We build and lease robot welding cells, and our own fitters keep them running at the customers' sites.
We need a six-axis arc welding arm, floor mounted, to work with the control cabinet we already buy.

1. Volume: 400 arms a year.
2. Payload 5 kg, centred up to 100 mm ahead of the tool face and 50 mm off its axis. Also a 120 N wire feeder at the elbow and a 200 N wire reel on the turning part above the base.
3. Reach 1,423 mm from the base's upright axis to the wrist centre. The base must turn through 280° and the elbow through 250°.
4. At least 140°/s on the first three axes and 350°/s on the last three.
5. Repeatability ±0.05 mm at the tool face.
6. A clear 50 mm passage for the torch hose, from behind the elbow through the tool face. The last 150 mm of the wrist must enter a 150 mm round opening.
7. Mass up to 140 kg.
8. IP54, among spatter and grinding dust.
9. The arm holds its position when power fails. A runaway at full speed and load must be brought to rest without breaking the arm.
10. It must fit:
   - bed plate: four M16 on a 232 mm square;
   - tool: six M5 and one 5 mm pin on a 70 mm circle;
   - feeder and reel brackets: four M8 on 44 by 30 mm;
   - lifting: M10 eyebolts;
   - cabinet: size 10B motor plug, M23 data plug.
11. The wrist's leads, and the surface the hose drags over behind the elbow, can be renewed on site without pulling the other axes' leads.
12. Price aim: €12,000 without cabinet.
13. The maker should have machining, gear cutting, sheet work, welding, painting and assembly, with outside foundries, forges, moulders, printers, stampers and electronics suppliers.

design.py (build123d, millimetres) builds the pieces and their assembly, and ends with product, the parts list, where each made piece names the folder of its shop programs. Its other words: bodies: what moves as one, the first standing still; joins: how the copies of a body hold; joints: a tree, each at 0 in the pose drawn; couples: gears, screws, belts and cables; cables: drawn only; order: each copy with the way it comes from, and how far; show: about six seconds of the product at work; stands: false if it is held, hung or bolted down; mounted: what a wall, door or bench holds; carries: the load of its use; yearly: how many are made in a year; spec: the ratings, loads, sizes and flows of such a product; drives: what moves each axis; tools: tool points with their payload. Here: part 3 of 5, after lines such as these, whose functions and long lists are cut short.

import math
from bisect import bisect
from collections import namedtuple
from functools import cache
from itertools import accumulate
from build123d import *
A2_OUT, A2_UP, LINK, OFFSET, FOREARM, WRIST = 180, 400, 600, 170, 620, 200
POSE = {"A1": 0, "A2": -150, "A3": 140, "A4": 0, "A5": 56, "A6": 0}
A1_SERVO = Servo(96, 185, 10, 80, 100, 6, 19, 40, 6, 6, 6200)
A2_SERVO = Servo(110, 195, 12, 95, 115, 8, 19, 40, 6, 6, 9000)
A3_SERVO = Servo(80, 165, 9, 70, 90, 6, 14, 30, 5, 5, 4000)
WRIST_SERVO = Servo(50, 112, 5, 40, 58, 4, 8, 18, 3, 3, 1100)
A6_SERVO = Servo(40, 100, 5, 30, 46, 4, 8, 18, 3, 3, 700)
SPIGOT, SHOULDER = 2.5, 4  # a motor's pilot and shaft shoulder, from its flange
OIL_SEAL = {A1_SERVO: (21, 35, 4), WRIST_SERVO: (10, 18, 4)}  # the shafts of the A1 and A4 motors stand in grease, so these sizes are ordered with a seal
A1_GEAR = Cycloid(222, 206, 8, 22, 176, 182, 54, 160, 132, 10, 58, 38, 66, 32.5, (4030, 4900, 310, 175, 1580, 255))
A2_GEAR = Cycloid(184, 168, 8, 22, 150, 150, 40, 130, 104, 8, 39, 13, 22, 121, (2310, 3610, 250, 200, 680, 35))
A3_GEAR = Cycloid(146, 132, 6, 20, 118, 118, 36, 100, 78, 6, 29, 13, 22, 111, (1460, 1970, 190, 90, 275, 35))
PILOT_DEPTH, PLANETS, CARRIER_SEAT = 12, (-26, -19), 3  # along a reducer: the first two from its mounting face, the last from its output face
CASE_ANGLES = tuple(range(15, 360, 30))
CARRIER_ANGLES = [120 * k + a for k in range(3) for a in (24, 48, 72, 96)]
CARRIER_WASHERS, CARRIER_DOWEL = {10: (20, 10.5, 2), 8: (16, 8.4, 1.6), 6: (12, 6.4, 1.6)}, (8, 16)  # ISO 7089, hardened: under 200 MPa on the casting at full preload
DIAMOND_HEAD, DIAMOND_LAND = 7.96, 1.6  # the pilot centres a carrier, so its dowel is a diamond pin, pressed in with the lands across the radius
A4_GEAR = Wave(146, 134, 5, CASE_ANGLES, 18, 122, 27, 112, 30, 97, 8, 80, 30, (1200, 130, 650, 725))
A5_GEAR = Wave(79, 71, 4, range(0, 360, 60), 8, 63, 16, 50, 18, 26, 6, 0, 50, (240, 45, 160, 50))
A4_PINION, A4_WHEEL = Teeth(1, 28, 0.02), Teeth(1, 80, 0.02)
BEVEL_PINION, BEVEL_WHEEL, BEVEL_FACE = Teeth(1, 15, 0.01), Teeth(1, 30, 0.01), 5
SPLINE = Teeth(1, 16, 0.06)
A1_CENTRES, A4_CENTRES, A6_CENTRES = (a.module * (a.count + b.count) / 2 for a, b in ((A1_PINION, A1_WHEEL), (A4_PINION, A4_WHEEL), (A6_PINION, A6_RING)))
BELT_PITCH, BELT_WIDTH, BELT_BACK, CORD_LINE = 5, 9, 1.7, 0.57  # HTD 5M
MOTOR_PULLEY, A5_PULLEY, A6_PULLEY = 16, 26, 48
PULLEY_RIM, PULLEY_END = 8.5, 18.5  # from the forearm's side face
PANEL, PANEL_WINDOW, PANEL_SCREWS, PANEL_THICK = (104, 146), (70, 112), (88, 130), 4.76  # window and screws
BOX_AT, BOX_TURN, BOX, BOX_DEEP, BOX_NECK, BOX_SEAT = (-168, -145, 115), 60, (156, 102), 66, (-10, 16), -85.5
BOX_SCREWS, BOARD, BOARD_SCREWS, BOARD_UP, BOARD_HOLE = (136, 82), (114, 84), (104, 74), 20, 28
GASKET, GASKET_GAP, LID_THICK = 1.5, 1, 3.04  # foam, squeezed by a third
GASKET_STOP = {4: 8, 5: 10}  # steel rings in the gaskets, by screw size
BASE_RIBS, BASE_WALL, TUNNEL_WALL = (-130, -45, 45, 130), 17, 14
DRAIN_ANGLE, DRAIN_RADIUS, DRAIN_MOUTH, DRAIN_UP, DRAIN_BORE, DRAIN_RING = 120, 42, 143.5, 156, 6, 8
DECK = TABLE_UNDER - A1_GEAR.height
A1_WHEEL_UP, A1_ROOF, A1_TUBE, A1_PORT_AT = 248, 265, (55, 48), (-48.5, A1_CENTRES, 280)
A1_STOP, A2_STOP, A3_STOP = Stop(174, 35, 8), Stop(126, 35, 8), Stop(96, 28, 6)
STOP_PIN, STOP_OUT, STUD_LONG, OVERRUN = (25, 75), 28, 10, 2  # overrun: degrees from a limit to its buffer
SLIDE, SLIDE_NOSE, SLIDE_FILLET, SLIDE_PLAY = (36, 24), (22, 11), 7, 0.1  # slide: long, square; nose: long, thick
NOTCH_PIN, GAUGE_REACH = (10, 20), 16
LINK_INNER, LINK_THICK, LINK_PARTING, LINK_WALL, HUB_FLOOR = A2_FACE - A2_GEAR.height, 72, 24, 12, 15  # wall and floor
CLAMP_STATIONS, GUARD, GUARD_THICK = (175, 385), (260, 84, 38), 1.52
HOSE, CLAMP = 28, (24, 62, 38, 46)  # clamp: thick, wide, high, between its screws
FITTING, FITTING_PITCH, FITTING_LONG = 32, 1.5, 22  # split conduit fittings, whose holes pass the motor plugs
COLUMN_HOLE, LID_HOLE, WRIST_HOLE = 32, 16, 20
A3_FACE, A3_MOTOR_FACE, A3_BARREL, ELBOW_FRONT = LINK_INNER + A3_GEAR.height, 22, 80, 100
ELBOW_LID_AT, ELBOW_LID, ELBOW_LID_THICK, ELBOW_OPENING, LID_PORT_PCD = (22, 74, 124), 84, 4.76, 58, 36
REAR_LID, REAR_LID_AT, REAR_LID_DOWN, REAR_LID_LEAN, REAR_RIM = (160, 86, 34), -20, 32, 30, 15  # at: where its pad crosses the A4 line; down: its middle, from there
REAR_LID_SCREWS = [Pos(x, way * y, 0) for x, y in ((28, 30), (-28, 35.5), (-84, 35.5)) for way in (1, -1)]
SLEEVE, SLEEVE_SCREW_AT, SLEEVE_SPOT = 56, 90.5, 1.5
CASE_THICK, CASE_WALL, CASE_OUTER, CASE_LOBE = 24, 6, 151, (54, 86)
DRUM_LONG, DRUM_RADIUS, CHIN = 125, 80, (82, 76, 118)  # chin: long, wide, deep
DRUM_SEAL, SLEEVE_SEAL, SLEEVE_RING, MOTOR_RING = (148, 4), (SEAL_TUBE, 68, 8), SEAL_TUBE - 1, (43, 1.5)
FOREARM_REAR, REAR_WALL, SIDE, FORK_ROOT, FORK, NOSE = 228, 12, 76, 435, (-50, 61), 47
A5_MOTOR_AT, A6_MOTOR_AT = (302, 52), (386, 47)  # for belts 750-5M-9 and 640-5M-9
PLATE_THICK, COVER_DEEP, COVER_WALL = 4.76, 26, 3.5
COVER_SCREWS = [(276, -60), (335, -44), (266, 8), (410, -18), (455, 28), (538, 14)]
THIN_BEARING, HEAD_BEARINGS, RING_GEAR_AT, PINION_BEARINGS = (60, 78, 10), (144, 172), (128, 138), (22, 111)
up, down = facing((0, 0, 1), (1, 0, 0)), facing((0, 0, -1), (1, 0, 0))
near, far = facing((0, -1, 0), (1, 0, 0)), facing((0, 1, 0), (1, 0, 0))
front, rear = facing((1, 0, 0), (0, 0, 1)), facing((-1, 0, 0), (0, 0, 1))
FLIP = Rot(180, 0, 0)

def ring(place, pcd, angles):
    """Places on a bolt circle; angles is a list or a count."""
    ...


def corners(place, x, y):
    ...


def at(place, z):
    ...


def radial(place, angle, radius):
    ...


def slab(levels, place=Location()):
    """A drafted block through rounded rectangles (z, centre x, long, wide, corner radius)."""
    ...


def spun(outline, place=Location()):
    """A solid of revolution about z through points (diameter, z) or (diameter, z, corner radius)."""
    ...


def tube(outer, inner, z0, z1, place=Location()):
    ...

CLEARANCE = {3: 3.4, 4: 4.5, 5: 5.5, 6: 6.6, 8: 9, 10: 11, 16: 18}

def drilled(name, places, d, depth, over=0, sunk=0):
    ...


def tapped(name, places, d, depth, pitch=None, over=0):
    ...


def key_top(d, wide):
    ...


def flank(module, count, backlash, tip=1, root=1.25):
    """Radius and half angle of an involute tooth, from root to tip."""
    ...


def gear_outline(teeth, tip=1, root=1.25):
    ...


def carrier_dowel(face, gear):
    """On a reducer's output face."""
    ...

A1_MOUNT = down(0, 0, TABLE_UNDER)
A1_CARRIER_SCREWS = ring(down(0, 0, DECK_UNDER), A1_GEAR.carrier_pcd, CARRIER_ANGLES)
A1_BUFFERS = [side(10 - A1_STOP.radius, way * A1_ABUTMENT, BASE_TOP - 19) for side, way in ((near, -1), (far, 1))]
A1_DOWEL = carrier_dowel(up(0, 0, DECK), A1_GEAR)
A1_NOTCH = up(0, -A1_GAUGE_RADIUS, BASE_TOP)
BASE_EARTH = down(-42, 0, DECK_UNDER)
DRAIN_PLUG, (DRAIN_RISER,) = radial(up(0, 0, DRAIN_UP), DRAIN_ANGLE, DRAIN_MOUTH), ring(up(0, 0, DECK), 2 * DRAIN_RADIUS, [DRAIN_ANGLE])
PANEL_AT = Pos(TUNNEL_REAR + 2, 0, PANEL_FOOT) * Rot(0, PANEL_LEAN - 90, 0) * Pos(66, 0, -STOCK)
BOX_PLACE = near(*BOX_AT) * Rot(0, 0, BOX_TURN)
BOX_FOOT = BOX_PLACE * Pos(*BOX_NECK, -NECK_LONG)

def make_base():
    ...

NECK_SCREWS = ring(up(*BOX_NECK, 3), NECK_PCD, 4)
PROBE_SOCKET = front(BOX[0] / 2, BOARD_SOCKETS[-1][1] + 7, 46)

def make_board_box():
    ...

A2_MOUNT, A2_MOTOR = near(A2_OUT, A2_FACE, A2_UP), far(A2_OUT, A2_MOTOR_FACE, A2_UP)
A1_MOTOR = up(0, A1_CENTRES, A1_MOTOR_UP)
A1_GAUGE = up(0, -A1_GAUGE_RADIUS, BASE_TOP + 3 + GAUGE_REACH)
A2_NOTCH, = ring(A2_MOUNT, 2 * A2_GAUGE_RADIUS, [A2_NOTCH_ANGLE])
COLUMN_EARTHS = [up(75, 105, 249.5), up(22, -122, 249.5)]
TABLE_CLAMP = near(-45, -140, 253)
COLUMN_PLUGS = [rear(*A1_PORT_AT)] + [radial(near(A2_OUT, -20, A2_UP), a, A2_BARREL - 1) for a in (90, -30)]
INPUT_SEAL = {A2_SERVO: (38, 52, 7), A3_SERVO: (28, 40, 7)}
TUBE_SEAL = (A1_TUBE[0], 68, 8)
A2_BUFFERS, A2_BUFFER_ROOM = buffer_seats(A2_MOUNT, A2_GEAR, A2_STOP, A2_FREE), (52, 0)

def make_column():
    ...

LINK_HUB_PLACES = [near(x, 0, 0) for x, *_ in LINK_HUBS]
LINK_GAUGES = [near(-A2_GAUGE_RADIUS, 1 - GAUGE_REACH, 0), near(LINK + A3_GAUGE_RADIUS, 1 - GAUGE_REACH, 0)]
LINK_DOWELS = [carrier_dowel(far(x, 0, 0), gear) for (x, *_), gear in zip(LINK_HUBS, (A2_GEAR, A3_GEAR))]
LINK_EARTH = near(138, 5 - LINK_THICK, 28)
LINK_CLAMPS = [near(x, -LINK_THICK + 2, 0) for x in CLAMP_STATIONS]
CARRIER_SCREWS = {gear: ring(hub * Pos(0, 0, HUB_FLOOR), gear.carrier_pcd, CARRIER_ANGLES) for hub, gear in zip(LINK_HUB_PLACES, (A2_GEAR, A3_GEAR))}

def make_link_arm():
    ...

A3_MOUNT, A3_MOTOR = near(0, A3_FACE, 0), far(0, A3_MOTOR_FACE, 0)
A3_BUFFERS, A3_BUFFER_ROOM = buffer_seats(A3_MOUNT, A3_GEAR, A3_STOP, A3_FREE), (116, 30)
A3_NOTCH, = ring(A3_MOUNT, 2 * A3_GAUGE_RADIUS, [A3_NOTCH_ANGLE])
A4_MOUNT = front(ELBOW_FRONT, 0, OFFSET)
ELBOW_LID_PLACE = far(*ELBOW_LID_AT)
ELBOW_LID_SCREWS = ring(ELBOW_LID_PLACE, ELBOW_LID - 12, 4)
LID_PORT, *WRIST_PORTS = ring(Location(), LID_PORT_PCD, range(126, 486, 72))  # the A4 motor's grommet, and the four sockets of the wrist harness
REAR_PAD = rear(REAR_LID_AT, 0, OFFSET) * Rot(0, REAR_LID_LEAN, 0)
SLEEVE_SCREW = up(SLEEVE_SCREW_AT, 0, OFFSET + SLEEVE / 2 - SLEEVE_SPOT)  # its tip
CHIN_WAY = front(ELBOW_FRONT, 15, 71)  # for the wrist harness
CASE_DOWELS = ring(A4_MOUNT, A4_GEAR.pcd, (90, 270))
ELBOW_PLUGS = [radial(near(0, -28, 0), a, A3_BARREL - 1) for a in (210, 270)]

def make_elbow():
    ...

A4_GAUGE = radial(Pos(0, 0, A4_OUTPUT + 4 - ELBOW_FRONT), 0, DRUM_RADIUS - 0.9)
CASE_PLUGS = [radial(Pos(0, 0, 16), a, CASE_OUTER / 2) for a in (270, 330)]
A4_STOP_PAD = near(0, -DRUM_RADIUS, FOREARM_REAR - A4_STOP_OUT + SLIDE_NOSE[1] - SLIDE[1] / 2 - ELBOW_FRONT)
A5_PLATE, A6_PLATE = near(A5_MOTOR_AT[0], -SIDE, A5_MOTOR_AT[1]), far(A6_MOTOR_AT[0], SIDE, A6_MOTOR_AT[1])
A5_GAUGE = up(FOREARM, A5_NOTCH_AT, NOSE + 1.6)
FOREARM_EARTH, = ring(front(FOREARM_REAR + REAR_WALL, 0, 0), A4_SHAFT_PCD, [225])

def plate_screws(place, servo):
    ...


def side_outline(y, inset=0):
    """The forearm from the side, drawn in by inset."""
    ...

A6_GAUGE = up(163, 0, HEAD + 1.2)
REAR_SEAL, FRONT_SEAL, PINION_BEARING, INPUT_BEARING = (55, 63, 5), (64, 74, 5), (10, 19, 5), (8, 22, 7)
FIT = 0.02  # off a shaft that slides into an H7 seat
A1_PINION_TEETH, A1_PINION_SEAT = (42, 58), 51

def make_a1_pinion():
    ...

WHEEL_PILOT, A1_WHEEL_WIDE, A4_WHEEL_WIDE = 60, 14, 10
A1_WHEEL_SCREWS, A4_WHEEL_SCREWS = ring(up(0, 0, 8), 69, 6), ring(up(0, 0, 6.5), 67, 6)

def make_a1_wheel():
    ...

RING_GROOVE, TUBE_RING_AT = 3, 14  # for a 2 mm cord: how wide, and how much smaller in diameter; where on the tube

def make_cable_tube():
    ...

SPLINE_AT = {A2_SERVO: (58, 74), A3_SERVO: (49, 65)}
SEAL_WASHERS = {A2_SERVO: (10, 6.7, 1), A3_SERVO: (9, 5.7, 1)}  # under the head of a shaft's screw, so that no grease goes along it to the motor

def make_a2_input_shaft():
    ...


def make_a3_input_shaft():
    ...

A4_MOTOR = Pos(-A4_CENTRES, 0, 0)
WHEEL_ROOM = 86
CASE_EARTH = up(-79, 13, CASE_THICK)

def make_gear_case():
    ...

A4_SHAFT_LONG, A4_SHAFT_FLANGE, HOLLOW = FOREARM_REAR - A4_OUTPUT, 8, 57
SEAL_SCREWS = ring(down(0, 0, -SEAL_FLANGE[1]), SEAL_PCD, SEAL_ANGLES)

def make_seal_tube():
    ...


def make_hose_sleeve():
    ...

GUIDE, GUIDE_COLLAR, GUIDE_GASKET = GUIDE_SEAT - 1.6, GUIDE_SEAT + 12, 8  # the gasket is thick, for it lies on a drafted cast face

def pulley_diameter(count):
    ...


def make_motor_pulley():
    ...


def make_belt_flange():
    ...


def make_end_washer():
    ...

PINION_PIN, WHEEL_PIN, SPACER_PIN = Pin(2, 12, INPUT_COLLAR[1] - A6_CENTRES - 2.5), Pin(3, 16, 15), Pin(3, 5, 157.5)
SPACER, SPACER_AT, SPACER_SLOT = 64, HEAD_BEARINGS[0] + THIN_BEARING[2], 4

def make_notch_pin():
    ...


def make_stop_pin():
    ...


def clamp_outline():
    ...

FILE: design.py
def make_hose_clamp():
    with BuildPart() as clamp:
        extrude(clamp_outline(), CLAMP[0])
        drilled("screws", [far(way * CLAMP[3] / 2, CLAMP[2], CLAMP[0] / 2) for way in (1, -1)], CLEARANCE[5], CLAMP[2] + 1)
    return clamp.part


GUARD_BEND = 4
GUARD_HOLES = [(x - sum(CLAMP_STATIONS) / 2, way * CLAMP[3] / 2) for x in CLAMP_STATIONS for way in (1, -1)]


def make_hose_guard():
    long, wide, high = GUARD
    with BuildPart() as guard:
        with BuildSketch(Plane.YZ) as channel:
            with Locations((0, GUARD_THICK - high)):
                RectangleRounded(wide, 2 * high, GUARD_BEND + GUARD_THICK)
                RectangleRounded(wide - 2 * GUARD_THICK, 2 * (high - GUARD_THICK), GUARD_BEND, mode=Mode.SUBTRACT)
                Rectangle(2 * wide, 2 * high, align=(Align.CENTER, Align.MAX), mode=Mode.SUBTRACT)
        extrude(amount=long / 2, both=True)
        with Locations(*GUARD_HOLES):
            Cylinder(CLEARANCE[5] / 2, 4 * GUARD_THICK, mode=Mode.SUBTRACT)
    return guard.part


def holes_at(places, d):
    with Locations(*[(p.position.X, p.position.Y) for p in places]):
        Circle(d / 2, mode=Mode.SUBTRACT)


def motor_plate(servo):
    with BuildPart() as plate:
        with BuildSketch():
            RectangleRounded(servo.square + 33, servo.square + 2, 9)
            Circle(servo.pilot / 2 + 0.1, mode=Mode.SUBTRACT)
            with Locations(*plate_screws(Location(), servo)):
                SlotCenterToCenter(3, CLEARANCE[4], mode=Mode.SUBTRACT)
        extrude(amount=PLATE_THICK)
        tapped("motor screws", ring(up(0, 0, PLATE_THICK), servo.pcd, 4), 4, PLATE_THICK + 2)
    return plate.part


def make_a5_motor_plate():
    return motor_plate(WRIST_SERVO)


def make_a6_motor_plate():
    return motor_plate(A6_SERVO)


X30_AT, X31_AT, EARTH_AT = Pos(-14, 0, PANEL_THICK), Pos(23, 30, PANEL_THICK), Pos(23, -30, PANEL_THICK)

X30_SCREWS, X31_SCREWS = corners(Location(), 32, 83), corners(Location(), 20, 20)  # size 10B and M23 bulkhead patterns


def make_connector_plate():
    with BuildPart() as plate:
        with BuildSketch():
            RectangleRounded(*PANEL, 8)
            holes_at(corners(Location(), *PANEL_SCREWS), CLEARANCE[5])
            holes_at([X31_AT], 20)
            with Locations((X30_AT.position.X, 0)):
                RectangleRounded(35, 65, 3, mode=Mode.SUBTRACT)
        extrude(amount=PANEL_THICK)
        tapped("motor socket screws", [X30_AT * p for p in X30_SCREWS], 4, PANEL_THICK + 2)
        tapped("data socket screws", [X31_AT * p for p in X31_SCREWS], 3, PANEL_THICK + 2)
        tapped("earth screw", EARTH_AT, 6, PANEL_THICK + 2.5)
    return plate.part


def frame_gasket(size, radius, window, window_radius, screws, screw):
    with BuildPart() as gasket:
        with BuildSketch():
            RectangleRounded(*size, radius)
            RectangleRounded(*window, window_radius, mode=Mode.SUBTRACT)
            holes_at(corners(Location(), *screws), GASKET_STOP[screw])
        extrude(amount=GASKET)
    return gasket.part


def make_panel_gasket():
    return frame_gasket(PANEL, 8, PANEL_WINDOW, 10, PANEL_SCREWS, 5)


def make_box_gasket():
    return frame_gasket(BOX, 12, (BOX[0] - 12, BOX[1] - 12), 33, BOX_SCREWS, 4)


def make_box_lid():
    with BuildPart() as lid:
        with BuildSketch():
            RectangleRounded(*BOX, 12)
            holes_at(corners(Location(), *BOX_SCREWS), CLEARANCE[4])
        extrude(amount=LID_THICK)
    return lid.part


def make_elbow_lid():
    with BuildPart() as lid:
        with BuildSketch():
            Circle(ELBOW_LID / 2)
            holes_at(ring(Location(), ELBOW_LID - 12, 4), CLEARANCE[4])
            holes_at([LID_PORT], LID_HOLE)
        extrude(amount=ELBOW_LID_THICK)
        tapped("sockets", [at(p, ELBOW_LID_THICK) for p in WRIST_PORTS], SOCKET_THREAD[0], ELBOW_LID_THICK + 3.5, SOCKET_THREAD[1])
    return lid.part


def make_lid_gasket():
    with BuildPart() as gasket:
        with BuildSketch():
            Circle(ELBOW_LID / 2)
            holes_at(ring(Location(), ELBOW_LID - 12, 4), GASKET_STOP[4])
            holes_at([Location()], ELBOW_OPENING)
        extrude(amount=GASKET)
    return gasket.part


def rear_sheet(low, thick, screws, play):
    """The rear lid or its gasket, low above the pad; the sleeve passes through it at a slant."""
    lean = math.radians(REAR_LID_LEAN)
    with BuildPart() as sheet:
        with BuildSketch():
            with Locations((-REAR_LID_DOWN, 0)):
                RectangleRounded(*REAR_LID)
            holes_at(REAR_LID_SCREWS, screws)
            with Locations((-(low + thick / 2) * math.tan(lean), 0)):
                Ellipse(SLEEVE / 2 / math.cos(lean) + thick / 2 * math.tan(lean) + play, SLEEVE / 2 + play, mode=Mode.SUBTRACT)
        extrude(amount=thick)
    return sheet.part


def make_rear_lid():
    return rear_sheet(GASKET_GAP, LID_THICK, CLEARANCE[4], 0.4)


def make_rear_gasket():
    return rear_sheet((GASKET_GAP - GASKET) / 2, GASKET, GASKET_STOP[4], -0.45)


def make_guide_gasket():
    with BuildPart() as gasket:
        with BuildSketch():
            Circle(GUIDE_COLLAR / 2)
            holes_at([Location()], GUIDE)
        extrude(amount=GUIDE_GASKET)
    return gasket.part


def make_cover_gasket():
    with BuildPart() as gasket:
        with BuildSketch():
            add(Plane.XZ.to_local_coords(Face(side_outline(0))))
            holes_at([Pos(x, z) for x, z in COVER_SCREWS], GASKET_STOP[4])
            holes_at([Pos(FOREARM, 0)], A5_GEAR.outer + 3)
            for (x, z), servo in ((A5_MOTOR_AT, WRIST_SERVO), (A6_MOTOR_AT, A6_SERVO)):
                with Locations((x, z)):
                    RectangleRounded(servo.square + 35, servo.square + 5, 9, mode=Mode.SUBTRACT)
        extrude(amount=GASKET)
    return gasket.part


BOARD_THICK = 1.6


def make_resolver_board():
    with BuildPart() as board:
        with BuildSketch():
            Rectangle(*BOARD)
            holes_at(corners(Location(), *BOARD_SCREWS), 3.2)
            holes_at([Pos(*BOX_NECK)], BOARD_HOLE)
        extrude(amount=BOARD_THICK)
    return board.part


# ================================================================ standard parts
HEADS = {3: (5.5, 2.5), 4: (7, 3), 5: (8.5, 4), 6: (10, 5), 8: (13, 6), 10: (16, 8)}  # head, hexagon


def socketed(outline, across, top, depth):
    with BuildPart() as screw:
        add(spun(outline))
        with BuildSketch(Plane.XY.offset(top)):
            RegularPolygon(across / 2, 6, major_radius=False)
        extrude(amount=-depth, mode=Mode.SUBTRACT)
    return screw.part


@cache
def make_screw(d, long):
    head, across = HEADS[d]
    return socketed([(0, -long), (0.8 * d, -long), (d, 0.1 * d - long), (d, 0), (head, 0), (head, 0.9 * d), (0.9 * head, d), (0, d)], across, d, 0.55 * d)


@cache
def make_sunk_screw(d, long):
    return socketed([(0, -long), (d, -long), (d, -0.62 * d), (2.24 * d, 0), (0, 0)], 0.62 * d, 0, 0.4 * d)


@cache
def make_button_screw(d, long):
    return socketed([(0, -long), (0.8 * d, -long), (d, 0.1 * d - long), (d, 0), (1.9 * d, 0), (1.9 * d, 0.08 * d), (1.7 * d, 0.22 * d), (0.9 * d, 0.55 * d), (0, 0.55 * d)], 0.63 * d, 0.55 * d, 0.33 * d)


def make_nut(d, across, high):
    with BuildPart() as nut:
        with BuildSketch():
            RegularPolygon(across / 2, 6, major_radius=False)
            Circle(d / 2, mode=Mode.SUBTRACT)
        extrude(amount=high)
    return nut.part


@cache
def make_set_screw(d, long):
    return socketed([(0, -long), (0.65 * d, -long), (d, 0.17 * d - long), (d, 0), (0, 0)], d / 2, 0, 0.4 * long)


def solid_of(*shapes):
    with BuildPart() as piece:
        add(list(shapes))
    return piece.part


def make_dowel(d, long):
    return solid_of(spun([(0, 0), (0.8 * d, 0), (d, 0.1 * d), (d, long - 0.1 * d), (0.8 * d, long), (0, long)]))


def make_diamond_pin(d, long):
    """A round shank; the head is relieved by four flats, which leave a land on each side in y."""
    with BuildPart() as pin:
        add(spun([(0, 0), (0.8 * d, 0), (d, 0.1 * d), (d, long / 2), (DIAMOND_HEAD, long / 2), (DIAMOND_HEAD, long - 0.1 * d), (0.8 * d, long), (0, long)]))
        with BuildSketch(Plane.XY.offset(long / 2)):
            edge = math.sqrt(DIAMOND_HEAD ** 2 - DIAMOND_LAND ** 2) / 2
            Polygon((DIAMOND_LAND / 2, edge), (DIAMOND_LAND / 2 + edge * math.tan(math.radians(30)), 0), (DIAMOND_LAND / 2, -edge), (d, -d), (d, d), align=None)
            mirror(about=Plane.YZ)
        extrude(amount=long / 2, mode=Mode.SUBTRACT)
    return pin.part


def make_spring_pin(pin):
    with BuildPart() as sleeve:
        add(tube(pin.d, 0.6 * pin.d, -pin.long / 2, pin.long / 2))
        Box(pin.d, 0.1 * pin.d, pin.long, align=(Align.MIN, Align.CENTER, Align.CENTER), mode=Mode.SUBTRACT)
    return sleeve.part


def make_o_ring(bore, cord=2):
    with BuildPart() as seal:
        Torus((bore + cord) / 2, cord / 2)
    return seal.part


def make_lip_seal(shaft, outer, wide):
    return solid_of(spun([(shaft + 0.6, 0), (outer - 1, 0), (outer + 0.3, 0.6), (outer + 0.3, wide), (outer - 2.4, wide), (outer - 2.4, 1.4), (shaft + 2.6, 1.4), (shaft + 2, wide - 1), (shaft - 0.6, wide - 1.6)]))


def make_seal_washer(outer, inner, thick):
    """A steel ring with a rubber lip bonded inside it, as clamped."""
    return solid_of(tube(outer, inner, 0, thick))


def make_end_cap(d, wide):
    return solid_of(spun([(0, 0), (d - 0.6, 0), (d + 0.6, 0.8), (d + 0.6, wide), (d - 2.6, wide), (d - 2.6, 1.4), (0, 1.4)]))


def make_rings(bore, outer, wide):
    """The inner and the outer ring of a ball bearing."""
    split_at = bore + 0.32 * (outer - bore)
    return (solid_of(spun([(bore + 0.6, 0), (split_at, 0), (split_at, wide), (bore + 0.6, wide), (bore, wide - 0.3), (bore, 0.3)])),
            solid_of(spun([(split_at + 0.1, 0), (outer - 0.6, 0), (outer, 0.3), (outer, wide - 0.3), (outer - 0.6, wide), (split_at + 0.1, wide)])))


def make_angular_rings(bore, outer, wide):
    """The rings of an angular-contact bearing; the outer ring's back lies at z = 0."""
    thin, thick = (bore + share * (outer - bore) for share in (0.33, 0.55))
    return (solid_of(spun([(bore + 0.6, 0), (thin, 0), (thick, wide), (bore + 0.6, wide), (bore, wide - 0.3), (bore, 0.3)])),
            solid_of(spun([(thin + 0.1, 0), (outer - 0.6, 0), (outer, 0.3), (outer, wide - 0.3), (outer - 0.6, wide), (thick + 0.1, wide)])))


def make_drum_seal():
    """Sits in the drum's mouth; its lip runs on the forearm's rear face."""
    (d, wide), gap = DRUM_SEAL, FOREARM_REAR - ELBOW_FRONT - DRUM_LONG
    return solid_of(spun([(d - 4.6, -wide), (d - 0.6, -wide), (d + 0.3, 0.6 - wide), (d + 0.3, 0), (d + 4.4, gap + 0.3), (d + 2.4, gap + 0.3), (d - 4.6, -1)]))


def make_buffer(stop, long=None):
    long = long or stop.buffer
    return solid_of(spun([(0, -STUD_LONG), (stop.stud, -STUD_LONG), (stop.stud, 0), (stop.buffer, 0), (stop.buffer, long, 2), (0, long)]))


def make_gauge():
    with BuildPart() as gauge:
        add(spun([(0, -GAUGE_REACH + 0.5), (3, -GAUGE_REACH + 1.5), (3, -9), (8, -9), (8, 0), (9, 0), (9, 11, 1.5), (0, 11)]))
        with BuildSketch():
            RegularPolygon(5.5, 6, major_radius=False)
        extrude(amount=4)
    return gauge.part


def make_key(wide, long):
    return solid_of(slab([(0, 0, long, wide, wide / 2 - 0.01), (wide, 0, long, wide, wide / 2 - 0.01)]))


def make_grommet(hole, long, ways):
    """ways: its bore, or the places and diameters of the leads that it grips."""
    tight = hole + min(0.03 * hole, 1)
    with BuildPart() as grommet:
        add(spun([(0, -long), (hole - 1, -long), (tight, 1 - long), (tight, 0), (hole + 6, 0), (hole + 6, 3, 1.4), (0, 3)]))
        add([tube(d, 0, -long, 3, p) for p, d in (ways if isinstance(ways, list) else [(Location(), ways)])], mode=Mode.SUBTRACT)
    return grommet.part


def make_fitting(hose):
    with BuildPart() as fitting:
        add(spun([(0, -9), (FITTING, -9), (FITTING, 0), (FITTING + 5, 0), (FITTING + 5, 5), (hose + 8, 7), (hose + 8, FITTING_LONG, 2), (0, FITTING_LONG)]))
        add(tube(hose, 0, -9, FITTING_LONG), mode=Mode.SUBTRACT)
    return fitting.part


CLIP_TAB, COIL_BUNDLE = 2, 15


def clip_eye(d, screw):
    """The middle of a P-clip's eye, from its screw; z runs along what it holds."""
    return far(d / 2 + screw + 3, 0, d / 2 + 1.7)


def make_clip(d, screw):
    eye, half = clip_eye(d, screw), screw + 2
    with BuildPart() as clip:
        add([tube(d + 3.2, 0, -half, half, eye), Solid.make_box(eye.position.X + half, 2 * half, CLIP_TAB, Plane((-half, -half, 0)))])
        add([tube(d, 0, -half, half, eye), tube(CLEARANCE[screw], 0, 0, CLIP_TAB)], mode=Mode.SUBTRACT)
    return clip.part


PLUG_SIZES, PLUG_PITCH = {True: (21, 17, 40), False: (9, 6, 14)}, {17: 1, 12: 1, 6: 0.5}
WRIST_PLUG, SOCKET_THREAD, SOCKET_ENDS = (15, 12, 36), (16, 1.5), (-10, 12)  # M12 plugs to IEC 61076-2; a socket's ends, from the lid's inner face


def make_plug(d, thread, long, angled=False):
    with BuildPart() as plug:
        if angled:
            add(tube(0.8 * d, 0, 0, d, far(0, 0, 0.6 * long)))
        add(spun([(0, -thread / 2), (thread, -thread / 2), (thread, 0), (d + 1, 0), (d + 1, 0.4 * long), (d, 0.4 * long), (d, 0.8 * long), (0.6 * d, long), (0, long)]))
        add(tube(0.1 * d, 0, -thread / 2, 0, Pos(0.25 * thread, 0, 0)), mode=Mode.SUBTRACT)  # keying hole
    return plug.part


def make_wrist_socket():
    (back, mouth), d, bore = SOCKET_ENDS, SOCKET_THREAD[0], WRIST_PLUG[1]
    return solid_of(spun([(0, back), (d - 4, back), (d - 2, -3), (d + 3, -3), (d + 3, 0), (d, 0), (d, 8), (d - 1.6, 8), (d - 1.6, mouth), (bore, mouth), (bore, mouth - bore / 2 - 0.5), (0, mouth - bore / 2 - 0.5)]))


def make_motor_socket():
    with BuildPart() as socket:
        add([slab([(0, 0, 43, 93, 4), (4, 0, 43, 93, 4)]), slab([(-18, 0, 33, 62, 3), (0, 0, 33, 62, 3)]), slab([(4, 0, 42, 72, 4), (28, 0, 42, 72, 4)])])
        add([slab([(14, 0, 35, 65, 2), (28, 0, 35, 65, 2)]), *[tube(CLEARANCE[4], 0, 0, 4, p) for p in X30_SCREWS]], mode=Mode.SUBTRACT)
        with GridLocations(8, 7.5, 3, 8):
            Cylinder(1.25, 22, align=(Align.CENTER, Align.CENTER, Align.MIN))
    return socket.part


def make_data_socket():
    with BuildPart() as socket:
        add([slab([(0, 0, 26, 26, 3), (3, 0, 26, 26, 3)]), spun([(0, -14), (19.5, -14), (19.5, 0), (22, 0), (22, 22), (18, 22), (18, 10), (0, 10)])])
        add([tube(CLEARANCE[3], 0, 0, 3, p) for p in X31_SCREWS], mode=Mode.SUBTRACT)
    return socket.part


def make_probe_socket():
    return solid_of(spun([(0, -9), (12, -9), (12, 0), (17, 0), (17, 4), (14, 4), (14, 15, 1.5), (0, 15)]))


def make_belt(at, count):
    """From the motor's pulley at the place given to a pulley at the origin; its teeth are left out"""
    small, large, apart = pulley_diameter(MOTOR_PULLEY) / 2, pulley_diameter(count) / 2, math.hypot(*at)
    way, spread = math.atan2(at[1], at[0]), math.acos((large - small) / apart)

    def loop(more):
        on = lambda centre, r, a: Vector(*centre) + Vector(math.cos(way + a), math.sin(way + a)) * (r + more)
        big, little = [on((0, 0), large, a) for a in (spread, math.pi, -spread)], [on(at, small, a) for a in (-spread, 0, spread)]
        return Wire([Edge.make_three_point_arc(*big), Edge.make_line(big[2], little[0]), Edge.make_three_point_arc(*little), Edge.make_line(little[2], big[0])])

    with BuildPart() as belt:
        extrude(Face(loop(BELT_BACK), [loop(0)]), BELT_WIDTH, dir=(0, 0, 1))
    return belt.part


def make_bevel_gear(teeth, mate, bore, hub, end, bearing, pin):
    """A straight bevel gear with its apex at the origin; its hub ends on a collar or a bearing's inner ring, and is drilled for a pin along x."""
    cone, radius = math.atan2(teeth.count, mate.count), teeth.module * teeth.count / 2
    slant, back = radius / math.sin(cone), radius / math.cos(cone)
    inner = 1 - BEVEL_FACE / slant
    on_back = lambda r, a: Vector(radius + (r * math.cos(a) - back) * math.cos(cone), r * math.sin(a), slant * math.cos(cone) - (r * math.cos(a) - back) * math.sin(cone))
    side = flank(teeth.module, teeth.count / math.cos(cone), teeth.backlash, root=1.6)
    outline = [on_back(r, -a) for r, a in side] + [on_back(r, a) for r, a in side[::-1]]
    tooth = Solid.make_loft([Wire.make_polygon([p * f for p in outline]) for f in (inner + 0.01, 0.99)], True)
    root, heel = on_back(back - 1.25 * teeth.module, 0), on_back(back - 1.9 * teeth.module, 0)
    with BuildPart() as gear:
        add(spun([(bore, inner * heel.Z), (2 * inner * heel.X, inner * heel.Z), (2 * inner * root.X, inner * root.Z), (2 * root.X, root.Z), (2 * heel.X, heel.Z), (hub, heel.Z + 0.5), (hub, end - 0.6), (bearing[0] + 2.5, end - 0.6), (bearing[0] + 2.5, end), (bore, end)]))
        with PolarLocations(0, teeth.count):
            add(tooth)
        add(tube(pin.d, 0, -hub, hub, front(0, 0, pin.at)), mode=Mode.SUBTRACT)
    return gear.part


# ================================================================ servo motors: the flange at z = 0, the shaft toward +z
def servo_sockets(servo):
    """The power and the resolver socket: on the side of a large motor, on the back of a small one."""
    if servo.square < 60:
        return [down(way * servo.square / 5, 0, -servo.length - 4) for way in (1, -1)]
    return [front(servo.square / 2 + 12, way * 17, -0.72 * servo.length) for way in (1, -1)]


def make_servo(servo):
    """Stator with its housing, rotor, bearing, brake and resolver."""
    wide, long, d = servo.square, servo.length, servo.shaft + 2
    bearing, gap, room = 1.9 * d, 0.5 * wide, 0.66 * wide
    stack, brake, resolver = (-0.56 * long, -0.14 * long), (-0.8 * long, -0.68 * long), (-0.94 * long, -0.86 * long)
    with BuildPart() as stator:
        add(slab([(-0.82 * long, 0, wide, wide, wide / 14), (0, 0, wide, wide, wide / 14)]))
        add([spun([(0, -long), (0.84 * wide, -long, wide / 14), (0.84 * wide, -0.82 * long), (0, -0.82 * long)]), spun([(0, 0), (servo.pilot - FIT, 0), (servo.pilot - FIT, SPIGOT - 0.5), (servo.pilot - 1, SPIGOT), (0, SPIGOT)])])
        relief = HEADS[servo.screw][0] + 1.5
        add([slab([(-long, 10, relief + 20, relief, relief / 2 - 0.1), (-servo.flange, 10, relief + 20, relief, relief / 2 - 0.1)], p) for p in ring(Location(), servo.pcd, 4)], mode=Mode.SUBTRACT)
        add([tube(CLEARANCE[servo.screw], 0, -servo.flange, 0, p) for p in ring(Location(), servo.pcd, 4)], mode=Mode.SUBTRACT)
        socket, thread, _ = PLUG_SIZES[wide > 60]
        add([tube(socket, 0, -0.66 * socket, 0, p) for p in servo_sockets(servo)])
        add([tube(thread, 0, -thread / 2 - 0.5, 0, p) for p in servo_sockets(servo)], mode=Mode.SUBTRACT)
        add(spun([(0, resolver[0] - 2), (room, resolver[0] - 2), (room, brake[1]), (bearing, brake[1]), (bearing, stack[0] - 3), (gap + 1, stack[0] - 3), (gap + 1, stack[1] + 3), (bearing, stack[1] + 3), (bearing, -2), (d + 0.06, -2), (d + 0.06, SPIGOT), (0, SPIGOT)]), mode=Mode.SUBTRACT)
        if servo in OIL_SEAL:
            add(tube(OIL_SEAL[servo][1], 0, SPIGOT - OIL_SEAL[servo][2], SPIGOT), mode=Mode.SUBTRACT)
    with BuildPart() as rotor:
        add(spun([(0, resolver[0]), (d, resolver[0]), (d, stack[0]), (gap, stack[0]), (gap, stack[1]), (d, stack[1]), (d, SHOULDER), (servo.shaft - FIT, SHOULDER), (servo.shaft - FIT, servo.reach - 0.5), (servo.shaft - 1, servo.reach),
                  (servo.end_screw, servo.reach), (servo.end_screw, servo.reach - 3 * servo.end_screw), (0, servo.reach - 3 * servo.end_screw)]))
        add(shaft_key(servo))
    return stator.part, rotor.part, solid_of(tube(bearing, d + 0.06, 0, 0.06 * long)), solid_of(tube(room, d + 1, *brake)), solid_of(tube(room, d + 0.6, *resolver))


def shaft_key(servo):
    long = 1.2 * servo.shaft
    return slab([(z, 0, long, servo.key, servo.key / 2 - 0.01) for z in (servo.shaft / 2 - 0.6 * servo.key, key_top(servo.shaft, servo.key))], front(0, 0, SHOULDER + 2 + long / 2))


def servo_bearings(servo):
    return [Pos(0, 0, -2 - 0.06 * servo.length), Pos(0, 0, -0.66 * servo.length)]


# ================================================================ cycloidal reducers: the mounting face at z = 0, the output toward +z
def crank_places(gear):
    return ring(Location(), 2 * gear.cranks, (0, 120, 240))


def main_bearings(gear):
    return [Pos(0, 0, -11), Pos(0, 0, gear.height - 25)]


def disc_places(gear):
    return [Pos(0, 0, z) for z in (0, (gear.height - 25) / 2)]


def face_ring(gear):
    return gear.carrier_pcd - 2 * gear.carrier_screw - 2


def make_cycloid(gear):
    """Case, carrier, main bearing, output seal, crankshaft with its planet, disc and input gear."""
    high, race, seat, crank, post = gear.height, gear.pilot - 28, gear.pilot - 12, min(0.42 * gear.cranks, 16), 0.42 * gear.cranks
    posts, pilot, hollow = ring(Location(), 2 * gear.cranks, (60, 180, 300)), gear.pilot - FIT, gear.bore > 50
    drains = ring(Location(), 2 * DRAIN_RADIUS, [-DRAIN_ANGLE] * hollow)
    with BuildPart() as case:
        add(spun([(seat, -PILOT_DEPTH), (pilot - 2, -PILOT_DEPTH), (pilot, 1 - PILOT_DEPTH), (pilot, -7.5), (gear.pilot - RING_GROOVE, -7.5), (gear.pilot - RING_GROOVE, -4.5), (pilot, -4.5), (pilot, 0), (gear.outer, 0, 1), (gear.outer, gear.flange, 1),
                  (gear.nose, gear.flange), (gear.nose, high - 6, 1), (gear.carrier + 12, high - 6), (gear.carrier + 12, high - 14.5), (seat, high - 14.5)]))
        add([tube(CLEARANCE[gear.screw], 0, 0, gear.flange, p) for p in ring(Location(), gear.pcd, CASE_ANGLES)], mode=Mode.SUBTRACT)
    with BuildPart() as carrier:
        centre = [(66.4, high), (66.4, high - 3), (A1_TUBE[0] + 1.6, high - 3), (A1_TUBE[0], high - 5), (A1_TUBE[0], high - 25)] if hollow else [(gear.bore, high), (gear.bore, high - 25)]
        groove = [(face_ring(gear) + 4.8, high), (face_ring(gear) + 4.8, high - 1.6), (face_ring(gear) - 0.8, high - 1.6), (face_ring(gear) - 0.8, high)]
        add(spun([(race, high - 25), (race, high - 14), (gear.carrier - FIT, high - 14), (gear.carrier - FIT, high - 0.6), (gear.carrier - 1.2, high), *groove, *centre]))
        add([tube(race, gear.bore, -17, -1), *[tube(post, 0, -1, high - 25, p) for p in posts]])
        add([tube(crank + 0.06, 0, -17, high - 5, p) for p in crank_places(gear)] + [tube(DRAIN_BORE, 0, -17, high, p) for p in drains], mode=Mode.SUBTRACT)
        add([tube(gear.carrier_screw, 0, high - 2.1 * gear.carrier_screw, high, p) for p in ring(Location(), gear.carrier_pcd, CARRIER_ANGLES)], mode=Mode.SUBTRACT)
        add(tube(CARRIER_DOWEL[0], 0, -CARRIER_DOWEL[1] / 2 - 0.5, 0, carrier_dowel(up(0, 0, high), gear)), mode=Mode.SUBTRACT)
    with BuildPart() as disc:
        with BuildSketch():
            Circle(seat / 2 - 1)
            holes_at([Location()], gear.bore + 3)
            holes_at(posts, post + 4)
            holes_at(crank_places(gear), crank + 0.06)
            if hollow:
                holes_at(drains, DRAIN_BORE + 2)
        extrude(amount=(high - 25) / 2 - 0.5)
    with BuildPart() as sun:
        if hollow:
            add(spun([(HOLLOW, -31), (WHEEL_PILOT - FIT, -31), (WHEEL_PILOT - FIT, -28), (2 * gear.sun, -28), (2 * gear.sun, PLANETS[1] + 1), (gear.bore - 0.06, PLANETS[1] + 1), (gear.bore - 0.06, -0.95), (gear.bore + 2.6, -0.95), (gear.bore + 2.6, 1), (HOLLOW, 1)]))
            add([tube(5, 0, -28, PLANETS[1], Pos(p.position.X, p.position.Y)) for p in A1_WHEEL_SCREWS], mode=Mode.SUBTRACT)
        else:
            add(spun([(0, PLANETS[0]), (2 * gear.sun, PLANETS[0]), (2 * gear.sun, PLANETS[1]), (gear.bore - 0.06, PLANETS[1]), (gear.bore - 0.06, -6), (0, -6)]))
            extrude(gear_outline(SPLINE._replace(backlash=-SPLINE.backlash), 1.25, 1), 30, both=True, mode=Mode.SUBTRACT)
    planet = solid_of(spun([(0, PLANETS[0]), (2 * (gear.cranks - gear.sun) - 0.4, PLANETS[0]), (2 * (gear.cranks - gear.sun) - 0.4, PLANETS[1]), (crank, PLANETS[1]), (crank, high - 6), (0, high - 6)]))
    return case.part, carrier.part, solid_of(tube(seat, race + 0.06, 0, 10)), make_lip_seal(gear.carrier, gear.carrier + 12, 7), planet, disc.part, sun.part


# ================================================================ strain-wave reducers: the rear face at z = 0, the output toward +z
def make_wave(gear):
    """Case with its circular spline, crossed-roller bearing, output seal, flexspline with the output flange, wave generator."""
    hollow, room, seat = gear is A4_GEAR, gear.nose - 12, gear.nose - 6
    bore, shaft, step = (HOLLOW, 74, gear.nose_end - 14) if hollow else (0, 12, gear.nose_end - 11)
    with BuildPart() as case:
        spigot = [(shaft + 0.06, -3), (WHEEL_ROOM - 1, -3), (WHEEL_ROOM - FIT, -2.5), (WHEEL_ROOM - FIT, 0)] if hollow else [(shaft + 0.06, 0)]
        add(spun([*spigot, (gear.outer, 0, 0.6), (gear.outer, gear.flange, 0.6), (gear.nose - FIT, gear.flange), (gear.nose - FIT, gear.nose_end, 0.6), (seat, gear.nose_end), (seat, step), (room, step), (room, 2.5), (shaft + 0.06, 2.5)]))
        add([tube(CLEARANCE[gear.screw], 0, 0, gear.flange, p) for p in ring(Location(), gear.pcd, gear.angles)], mode=Mode.SUBTRACT)
    with BuildPart() as output:
        face = [(gear.recess, gear.height), (gear.recess, gear.height - 3.5), (bore, gear.height - 3.5)] if hollow else [(0, gear.height)]
        add(spun([(bore, step + 0.5), (room - 2.4, step + 0.5), (room - 2.4, 3), (room - 0.6, 3), (room - 0.6, step + 1), (seat - 10, step + 1), (seat - 10, gear.nose_end + 0.5), (gear.output - FIT, gear.nose_end + 0.5), (gear.output - FIT, gear.height, 0.5), *face]))
        add([tube(5, 0, gear.height - 9.5, gear.height, p) for p in ring(Location(), gear.output_pcd, gear.output_count)], mode=Mode.SUBTRACT)
    with BuildPart() as generator:
        nose = [(bore, -8.5), (WHEEL_PILOT - FIT, -8.5), (WHEEL_PILOT - FIT, -5.5), (shaft, -5.5)] if hollow else [(0, -9), (3, -9), (3, -WRIST_SERVO.reach), (8 - FIT, -WRIST_SERVO.reach), (8 - FIT, -SHOULDER), (shaft, -SHOULDER)]
        add(spun([*nose, (shaft, 2.6), (room - 2.6, 2.6), (room - 2.6, step + 0.4), (bore, step + 0.4)]))
        if hollow:
            add([tube(3, 0, -5.5, 2, Pos(p.position.X, p.position.Y)) for p in A4_WHEEL_SCREWS], mode=Mode.SUBTRACT)
        else:
            add(shaft_key(WRIST_SERVO).moved(FLIP))
    return case.part, solid_of(tube(seat, seat - 9.94, step + 1.2, gear.nose_end - 3.4)), make_lip_seal(seat - 10, seat, 3.2), output.part, generator.part


COLUMN = Rot(0, 0, POSE["A1"])
LINK_ARM = COLUMN * Pos(A2_OUT, LINK_INNER, A2_UP) * Rot(0, POSE["A2"], 0)
ELBOW = LINK_ARM * Pos(LINK, -LINK_INNER, 0) * Rot(0, POSE["A3"], 0)
ARM = ELBOW * Pos(0, 0, OFFSET) * Rot(POSE["A4"], 0, 0)
SWING = ARM * Pos(FOREARM, 0, 0) * Rot(0, POSE["A5"], 0)
TOOL = SWING * front(0, 0, 0) * Rot(0, 0, POSE["A6"])

GEAR_CASE = ELBOW * A4_MOUNT
CASES = {A1_GEAR: COLUMN * A1_MOUNT, A2_GEAR: COLUMN * A2_MOUNT, A3_GEAR: ELBOW * A3_MOUNT, A4_GEAR: GEAR_CASE * Pos(0, 0, CASE_THICK), A5_GEAR: ARM * far(FOREARM, -SIDE, 0)}
OUTPUTS = {A1_GEAR: A1_MOUNT, A2_GEAR: LINK_ARM * LINK_HUB_PLACES[0] * Pos(0, 0, -A2_GEAR.height), A3_GEAR: LINK_ARM * LINK_HUB_PLACES[1] * Pos(0, 0, -A3_GEAR.height),
           A4_GEAR: ARM * front(ELBOW_FRONT + CASE_THICK, 0, 0), A5_GEAR: SWING * far(0, -SIDE, 0)}
M1, M2, M3 = COLUMN * A1_MOTOR * FLIP * Rot(0, 0, -90), COLUMN * A2_MOTOR * FLIP * Rot(0, 0, 180), ELBOW * A3_MOTOR * FLIP * Rot(0, 0, 90)
M4, M5, M6 = GEAR_CASE * A4_MOTOR, ARM * A5_PLATE, ARM * A6_PLATE * Rot(0, 0, 180)
ROTOR4 = M4 * Rot(0, 0, 180 / A4_PINION.count)  # turned into mesh
WHEEL1, WHEEL4 = COLUMN * up(0, 0, A1_WHEEL_UP), GEAR_CASE * Pos(0, 0, PULLEY_END) * FLIP
PULLEY5, INPUT6 = ARM * near(FOREARM, -SIDE, 0), SWING * far(0, 0, 0) * Rot(0, 0, 180)
PULLEY6, BEVEL6, PINION6 = INPUT6 * Pos(0, 0, SIDE), INPUT6 * Pos(0, 0, A6_CENTRES), SWING * front(0, A6_CENTRES, 0) * Rot(0, 0, -90)
PANEL_PLATE = PANEL_AT * Pos(0, 0, GASKET_GAP)
SQUEEZE = Pos(0, 0, (GASKET_GAP - GASKET) / 2)
CLAMPS = [COLUMN * TABLE_CLAMP] + [LINK_ARM * p for p in LINK_CLAMPS]
GUARD_PLACE = LINK_ARM * near(sum(CLAMP_STATIONS) / 2, LINK_CLAMPS[0].position.Y - CLAMP[2], 0)
BUFFERS = A1_BUFFERS + [COLUMN * p for p in A2_BUFFERS] + [ELBOW * p for p in A3_BUFFERS]
NOTCHES = [A1_NOTCH * Pos(0, 0, 2), COLUMN * A2_NOTCH * Pos(0, 0, A2_GEAR.height - 2), ELBOW * A3_NOTCH * Pos(0, 0, A3_GEAR.height - 2)]
GAUGES = [COLUMN * A1_GAUGE, *[LINK_ARM * p for p in LINK_GAUGES], GEAR_CASE * A4_GAUGE, ARM * A5_GAUGE, SWING * A6_GAUGE]
GREASE_PLUGS = [DRAIN_PLUG] + [COLUMN * p for p in COLUMN_PLUGS] + [ELBOW * p for p in ELBOW_PLUGS] + [GEAR_CASE * p for p in CASE_PLUGS]
STOP_PAD, REAR, COIL_GUIDE_PLACE = GEAR_CASE * A4_STOP_PAD, ELBOW * REAR_PAD, ARM * rear(FOREARM_REAR, 0, 0)
SLIDE_PLACE, CHIN_GROMMET = STOP_PAD * near(0, SLIDE[1] / 2, SLIDE_PLAY), at(ELBOW * CHIN_WAY, -15) * FLIP
A4_SHAFT, LID = at(OUTPUTS[A4_GEAR], A4_GEAR.height), at(ELBOW * ELBOW_LID_PLACE, GASKET_GAP)
WRIST_SOCKETS = {axis: [LID * p for p in ports] for axis, ports in (("A5", WRIST_PORTS[:2]), ("A6", WRIST_PORTS[2:]))}  # power, resolver
SPACER_PIN_PLACE = radial(at(TOOL, SPACER_PIN.at), 0, (SPACER - SPACER_PIN.long) / 2 - 0.1)
EARTH_STUDS = [COLUMN * p for p in COLUMN_EARTHS] + [LINK_ARM * LINK_EARTH]
SMALL_EARTH_STUDS = [GEAR_CASE * CASE_EARTH, ARM * FOREARM_EARTH]
NECK_MOUTH = at(BOX_FOOT, 2.4 - TUNNEL_WALL) * FLIP

MOTORS = {"A1": (M1, A1_SERVO), "A2": (M2, A2_SERVO), "A3": (M3, A3_SERVO), "A4": (M4, WRIST_SERVO), "A5": (M5, WRIST_SERVO), "A6": (M6, A6_SERVO)}
SOCKETS = {axis: [place * s for s in servo_sockets(servo)] for axis, (place, servo) in MOTORS.items()}


def motor_screws(axis):
    place, servo = MOTORS[axis]
    return ring(place * Pos(0, 0, -servo.flange) * FLIP, servo.pcd, 4)


def case_screws(gear, angles=CASE_ANGLES):
    return ring(CASES[gear] * Pos(0, 0, gear.flange), gear.pcd, angles)


if __name__ == "__main__":
    stator1, rotor1, bearing1, brake1, resolver1 = make_servo(A1_SERVO)
    stator2, rotor2, bearing2, brake2, resolver2 = make_servo(A2_SERVO)
    stator3, rotor3, bearing3, brake3, resolver3 = make_servo(A3_SERVO)
    stator4, rotor4, bearing4, brake4, resolver4 = make_servo(WRIST_SERVO)
    stator6, rotor6, bearing6, brake6, resolver6 = make_servo(A6_SERVO)
    case1, carrier1, main1, seal1, crank1, disc1, sun1 = make_cycloid(A1_GEAR)
    case2, carrier2, main2, seal2, crank2, disc2, sun2 = make_cycloid(A2_GEAR)
    case3, carrier3, main3, seal3, crank3, disc3, sun3 = make_cycloid(A3_GEAR)
    case4, rollers4, seal4, flexspline4, generator4 = make_wave(A4_GEAR)
    case5, rollers5, seal5, flexspline5, generator5 = make_wave(A5_GEAR)
    thin_inner, thin_outer = make_rings(*THIN_BEARING)
    flange_inner, flange_outer = make_angular_rings(*THIN_BEARING)
    pinion_inner, pinion_outer = make_rings(*PINION_BEARING)
    input_inner, input_outer = make_rings(*INPUT_BEARING)
    clamp, notch_pin, buffer, gauge, gasket_stop = make_hose_clamp(), make_notch_pin(), make_buffer(A1_STOP), make_gauge(), solid_of(tube(GASKET_STOP[4], 4.1, 0, GASKET_GAP))
    stop_pin, case_dowel, output_dowel, a3_buffer, cover_gasket = make_stop_pin(), make_dowel(5, 12), make_diamond_pin(*CARRIER_DOWEL), make_buffer(A3_STOP), make_cover_gasket()
    hard_washers = {d: solid_of(tube(outer, inner, 0, thick)) for d, (outer, inner, thick) in CARRIER_WASHERS.items()}
    large_plug, small_plug, washer = make_plug(*PLUG_SIZES[True]), make_plug(*PLUG_SIZES[False], angled=True), solid_of(tube(9, 4.3, 0, 0.8))
    motor_pulley, belt_flange, end_washer = make_motor_pulley(), make_belt_flange(), make_end_washer()
    plate_seats = [at(p, PLATE_THICK) for p in plate_screws(M5, WRIST_SERVO) + plate_screws(M6, A6_SERVO)]
    pulley_ends = [at(p, PULLEY_END) for p in (ROTOR4, M5, PULLEY5, M6, PULLEY6)]
    thin_bearing, flange_bearings = SWING * far(0, SIDE - THIN_BEARING[2], 0), [at(TOOL, SPACER_AT) * FLIP, at(TOOL, HEAD_BEARINGS[1])]  # back to back
    wrist_socket, wrist_plug, tube_grommet = make_wrist_socket(), make_plug(*WRIST_PLUG), make_grommet(A1_TUBE[1], 8, A1_TUBE[1] - 4)

    assembly = Compound(children=[
        Location() * make_base(),  # Base-1
        PANEL_AT * SQUEEZE * make_panel_gasket(),  # Panel gasket-1
        *[p * solid_of(tube(GASKET_STOP[5], 5.3, 0, GASKET_GAP)) for p in corners(PANEL_AT, *PANEL_SCREWS)],  # Panel gasket stop
        PANEL_PLATE * make_connector_plate(),  # Connector plate-1
        *[p * make_screw(5, 16) for p in corners(at(PANEL_PLATE, PANEL_THICK), *PANEL_SCREWS)],  # Panel screw
        PANEL_PLATE * X30_AT * make_motor_socket(),  # Motor socket-1
        *[at(PANEL_PLATE * X30_AT * p, 4) * make_screw(4, 8) for p in X30_SCREWS],  # Motor socket screw
        PANEL_PLATE * X31_AT * make_data_socket(),  # Data socket-1
        *[at(PANEL_PLATE * X31_AT * p, 3) * make_screw(3, 6) for p in X31_SCREWS],  # Data socket screw
        PANEL_PLATE * EARTH_AT * make_screw(6, 12),  # Earth screw-1
        at(PANEL_PLATE * EARTH_AT, -PANEL_THICK) * FLIP * make_nut(6, 10, 5.2),  # Earth nut-1
        BASE_EARTH * make_screw(4, 6),  # Base earth screw-1
        BOX_PLACE * make_board_box(),  # Board box-1
        *[BOX_PLACE * p * make_screw(5, 70) for p in NECK_SCREWS],  # Box screw
        BOX_PLACE * PROBE_SOCKET * make_probe_socket(),  # Probe socket-1
        at(BOX_PLACE, BOARD_UP) * make_resolver_board(),  # Resolver board-1
        *[p * make_screw(3, 8) for p in corners(at(BOX_PLACE, BOARD_UP + BOARD_THICK), *BOARD_SCREWS)],  # Board screw
        at(BOX_PLACE, BOX_DEEP) * SQUEEZE * make_box_gasket(),  # Box gasket-1
        *[p * gasket_stop for p in corners(at(BOX_PLACE, BOX_DEEP), *BOX_SCREWS)],  # Box gasket stop
        at(BOX_PLACE, BOX_DEEP + GASKET_GAP) * make_box_lid(),  # Box lid-1
        *[p * make_screw(4, 12) for p in corners(at(BOX_PLACE, BOX_DEEP + GASKET_GAP + LID_THICK), *BOX_SCREWS)],  # Box lid screw

        CASES[A1_GEAR] * case1,  # A1 reducer case-1
        OUTPUTS[A1_GEAR] * carrier1,  # A1 reducer carrier-1
        *[CASES[A1_GEAR] * p * main1 for p in main_bearings(A1_GEAR)],  # A1 main bearing
        at(CASES[A1_GEAR], A1_GEAR.height - 6) * FLIP * seal1,  # A1 output seal-1
        *[OUTPUTS[A1_GEAR] * p * crank1 for p in crank_places(A1_GEAR)],  # A1 crankshaft
        *[OUTPUTS[A1_GEAR] * p * disc1 for p in disc_places(A1_GEAR)],  # A1 cycloid disc
        CASES[A1_GEAR] * sun1,  # A1 input gear-1
        at(CASES[A1_GEAR], -6) * make_o_ring(A1_GEAR.pilot - RING_GROOVE),  # A1 pilot O-ring-1
        at(OUTPUTS[A1_GEAR], A1_GEAR.height - 0.8) * make_o_ring(face_ring(A1_GEAR)),  # A1 face O-ring-1
        at(DRAIN_RISER, -0.8) * make_o_ring(DRAIN_RING),  # Drain O-ring-1
        *[p * make_screw(8, 40) for p in case_screws(A1_GEAR)],  # A1 case screw
        *[p * hard_washers[10] for p in A1_CARRIER_SCREWS],  # A1 carrier washer
        *[at(p, CARRIER_WASHERS[10][2]) * make_screw(10, 30) for p in A1_CARRIER_SCREWS],  # A1 carrier screw
        *[at(p, -CARRIER_DOWEL[1] / 2) * output_dowel for p in (A1_DOWEL, *[LINK_ARM * d for d in LINK_DOWELS])],  # Carrier dowel
        up(0, 0, DECK) * make_cable_tube(),  # Cable tube-1
        up(0, 0, DECK + TUBE_RING_AT) * make_o_ring(A1_TUBE[0] - RING_GROOVE),  # Tube O-ring-1
        COLUMN * up(0, 0, A1_ROOF + TUBE_SEAL[2]) * FLIP * make_lip_seal(*TUBE_SEAL),  # Tube seal-1
        WHEEL1 * make_a1_wheel(),  # A1 wheel-1
        *[WHEEL1 * p * make_screw(5, 16) for p in A1_WHEEL_SCREWS],  # A1 wheel screw
        M1 * stator1,  # A1 motor stator-1
        M1 * rotor1,  # A1 motor rotor-1
        *[M1 * p * bearing1 for p in servo_bearings(A1_SERVO)],  # A1 motor bearing
        at(M1, SPIGOT - OIL_SEAL[A1_SERVO][2]) * make_lip_seal(*OIL_SEAL[A1_SERVO]),  # A1 motor seal-1
        M1 * brake1,  # A1 brake-1
        M1 * resolver1,  # A1 resolver-1
        *[p * make_screw(6, 20) for p in motor_screws("A1")],  # A1 motor screw
        M1 * make_a1_pinion(),  # A1 pinion-1
        at(M1, A1_PINION_SEAT) * make_screw(6, 25),  # A1 pinion screw-1
        COLUMN * make_column(),  # Column-1

        CASES[A2_GEAR] * case2,  # A2 reducer case-1
        OUTPUTS[A2_GEAR] * carrier2,  # A2 reducer carrier-1
        *[CASES[A2_GEAR] * p * main2 for p in main_bearings(A2_GEAR)],  # A2 main bearing
        at(CASES[A2_GEAR], A2_GEAR.height - 6) * FLIP * seal2,  # A2 output seal-1
        *[OUTPUTS[A2_GEAR] * p * crank2 for p in crank_places(A2_GEAR)],  # A2 crankshaft
        *[OUTPUTS[A2_GEAR] * p * disc2 for p in disc_places(A2_GEAR)],  # A2 cycloid disc
        CASES[A2_GEAR] * sun2,  # A2 input gear-1
        at(CASES[A2_GEAR], -6) * make_o_ring(A2_GEAR.pilot - RING_GROOVE),  # A2 pilot O-ring-1
        at(OUTPUTS[A2_GEAR], A2_GEAR.height - 0.8) * make_o_ring(face_ring(A2_GEAR)),  # A2 face O-ring-1
        *[p * make_screw(8, 40) for p in case_screws(A2_GEAR)],  # A2 case screw
        *[LINK_ARM * p * hard_washers[8] for p in CARRIER_SCREWS[A2_GEAR]],  # A2 carrier washer
        *[at(LINK_ARM * p, CARRIER_WASHERS[8][2]) * make_screw(8, 30) for p in CARRIER_SCREWS[A2_GEAR]],  # A2 carrier screw
        M2 * stator2,  # A2 motor stator-1
        M2 * rotor2,  # A2 motor rotor-1
        *[M2 * p * bearing2 for p in servo_bearings(A2_SERVO)],  # A2 motor bearing
        M2 * brake2,  # A2 brake-1
        M2 * resolver2,  # A2 resolver-1
        *[p * make_screw(8, 25) for p in motor_screws("A2")],  # A2 motor screw
        M2 * make_a2_input_shaft(),  # A2 input shaft-1
        at(M2, SPLINE_AT[A2_SERVO][1]) * make_seal_washer(*SEAL_WASHERS[A2_SERVO]),  # A2 seal washer-1
        at(M2, SPLINE_AT[A2_SERVO][1] + SEAL_WASHERS[A2_SERVO][2]) * make_screw(6, 50),  # A2 shaft screw-1
        at(M2, SHOULDER + 1) * make_lip_seal(*INPUT_SEAL[A2_SERVO]),  # A2 input seal-1
        LINK_ARM * make_link_arm(),  # Link arm-1

        CASES[A3_GEAR] * case3,  # A3 reducer case-1
        OUTPUTS[A3_GEAR] * carrier3,  # A3 reducer carrier-1
        *[CASES[A3_GEAR] * p * main3 for p in main_bearings(A3_GEAR)],  # A3 main bearing
        at(CASES[A3_GEAR], A3_GEAR.height - 6) * FLIP * seal3,  # A3 output seal-1
        *[OUTPUTS[A3_GEAR] * p * crank3 for p in crank_places(A3_GEAR)],  # A3 crankshaft
        *[OUTPUTS[A3_GEAR] * p * disc3 for p in disc_places(A3_GEAR)],  # A3 cycloid disc
        CASES[A3_GEAR] * sun3,  # A3 input gear-1
        at(CASES[A3_GEAR], -6) * make_o_ring(A3_GEAR.pilot - RING_GROOVE),  # A3 pilot O-ring-1
        at(OUTPUTS[A3_GEAR], A3_GEAR.height - 0.8) * make_o_ring(face_ring(A3_GEAR)),  # A3 face O-ring-1
        *[p * make_screw(6, 35) for p in case_screws(A3_GEAR)],  # A3 case screw
        *[LINK_ARM * p * hard_washers[6] for p in CARRIER_SCREWS[A3_GEAR]],  # A3 carrier washer
        *[at(LINK_ARM * p, CARRIER_WASHERS[6][2]) * make_screw(6, 25) for p in CARRIER_SCREWS[A3_GEAR]],  # A3 carrier screw
        M3 * stator3,  # A3 motor stator-1
        M3 * rotor3,  # A3 motor rotor-1
        *[M3 * p * bearing3 for p in servo_bearings(A3_SERVO)],  # A3 motor bearing
        M3 * brake3,  # A3 brake-1
        M3 * resolver3,  # A3 resolver-1
        *[p * make_screw(6, 20) for p in motor_screws("A3")],  # A3 motor screw
        M3 * make_a3_input_shaft(),  # A3 input shaft-1
        at(M3, SPLINE_AT[A3_SERVO][1]) * make_seal_washer(*SEAL_WASHERS[A3_SERVO]),  # A3 seal washer-1
        at(M3, SPLINE_AT[A3_SERVO][1] + SEAL_WASHERS[A3_SERVO][2]) * make_screw(5, 45),  # A3 shaft screw-1
        at(M3, SHOULDER + 1) * make_lip_seal(*INPUT_SEAL[A3_SERVO]),  # A3 input seal-1
        ELBOW * make_elbow(),  # Elbow housing-1
        ELBOW * ELBOW_LID_PLACE * SQUEEZE * make_lid_gasket(),  # Lid gasket-1
        *[ELBOW * p * gasket_stop for p in ELBOW_LID_SCREWS],  # Lid gasket stop
        LID * make_elbow_lid(),  # Elbow lid-1
        *[at(ELBOW * p, GASKET_GAP + ELBOW_LID_THICK) * make_screw(4, 16) for p in ELBOW_LID_SCREWS],  # Elbow lid screw
        *[power * wrist_socket for power, _ in WRIST_SOCKETS.values()],  # Wrist power socket
        *[signal * wrist_socket for _, signal in WRIST_SOCKETS.values()],  # Wrist signal socket
        *[at(power, SOCKET_ENDS[1]) * wrist_plug for power, _ in WRIST_SOCKETS.values()],  # Wrist power plug
        *[at(signal, SOCKET_ENDS[1]) * wrist_plug for _, signal in WRIST_SOCKETS.values()],  # Wrist signal plug
        REAR * SQUEEZE * make_rear_gasket(),  # Rear gasket-1
        *[REAR * p * gasket_stop for p in REAR_LID_SCREWS],  # Rear gasket stop
        at(REAR, GASKET_GAP) * make_rear_lid(),  # Rear lid-1
        *[at(REAR * p, GASKET_GAP + LID_THICK) * make_button_screw(4, 12) for p in REAR_LID_SCREWS],  # Rear lid screw

        GEAR_CASE * make_gear_case(),  # A4 gear case-1
        *[at(ELBOW * p, -6) * case_dowel for p in CASE_DOWELS],  # Case dowel
        GEAR_CASE * make_hose_sleeve(),  # Hose sleeve-1
        at(ELBOW * SLEEVE_SCREW, 45) * make_set_screw(6, 45),  # Sleeve screw-1
        GEAR_CASE * make_seal_tube(),  # Seal tube-1
        *[GEAR_CASE * p * make_sunk_screw(4, 10) for p in SEAL_SCREWS],  # Seal tube screw
        at(GEAR_CASE, CASE_WALL / 2) * make_o_ring(SLEEVE_RING),  # Sleeve O-ring-1
        *[p * stator4 for p in (M4, M5)],  # Wrist motor stator
        *[p * rotor4 for p in (ROTOR4, M5)],  # Wrist motor rotor
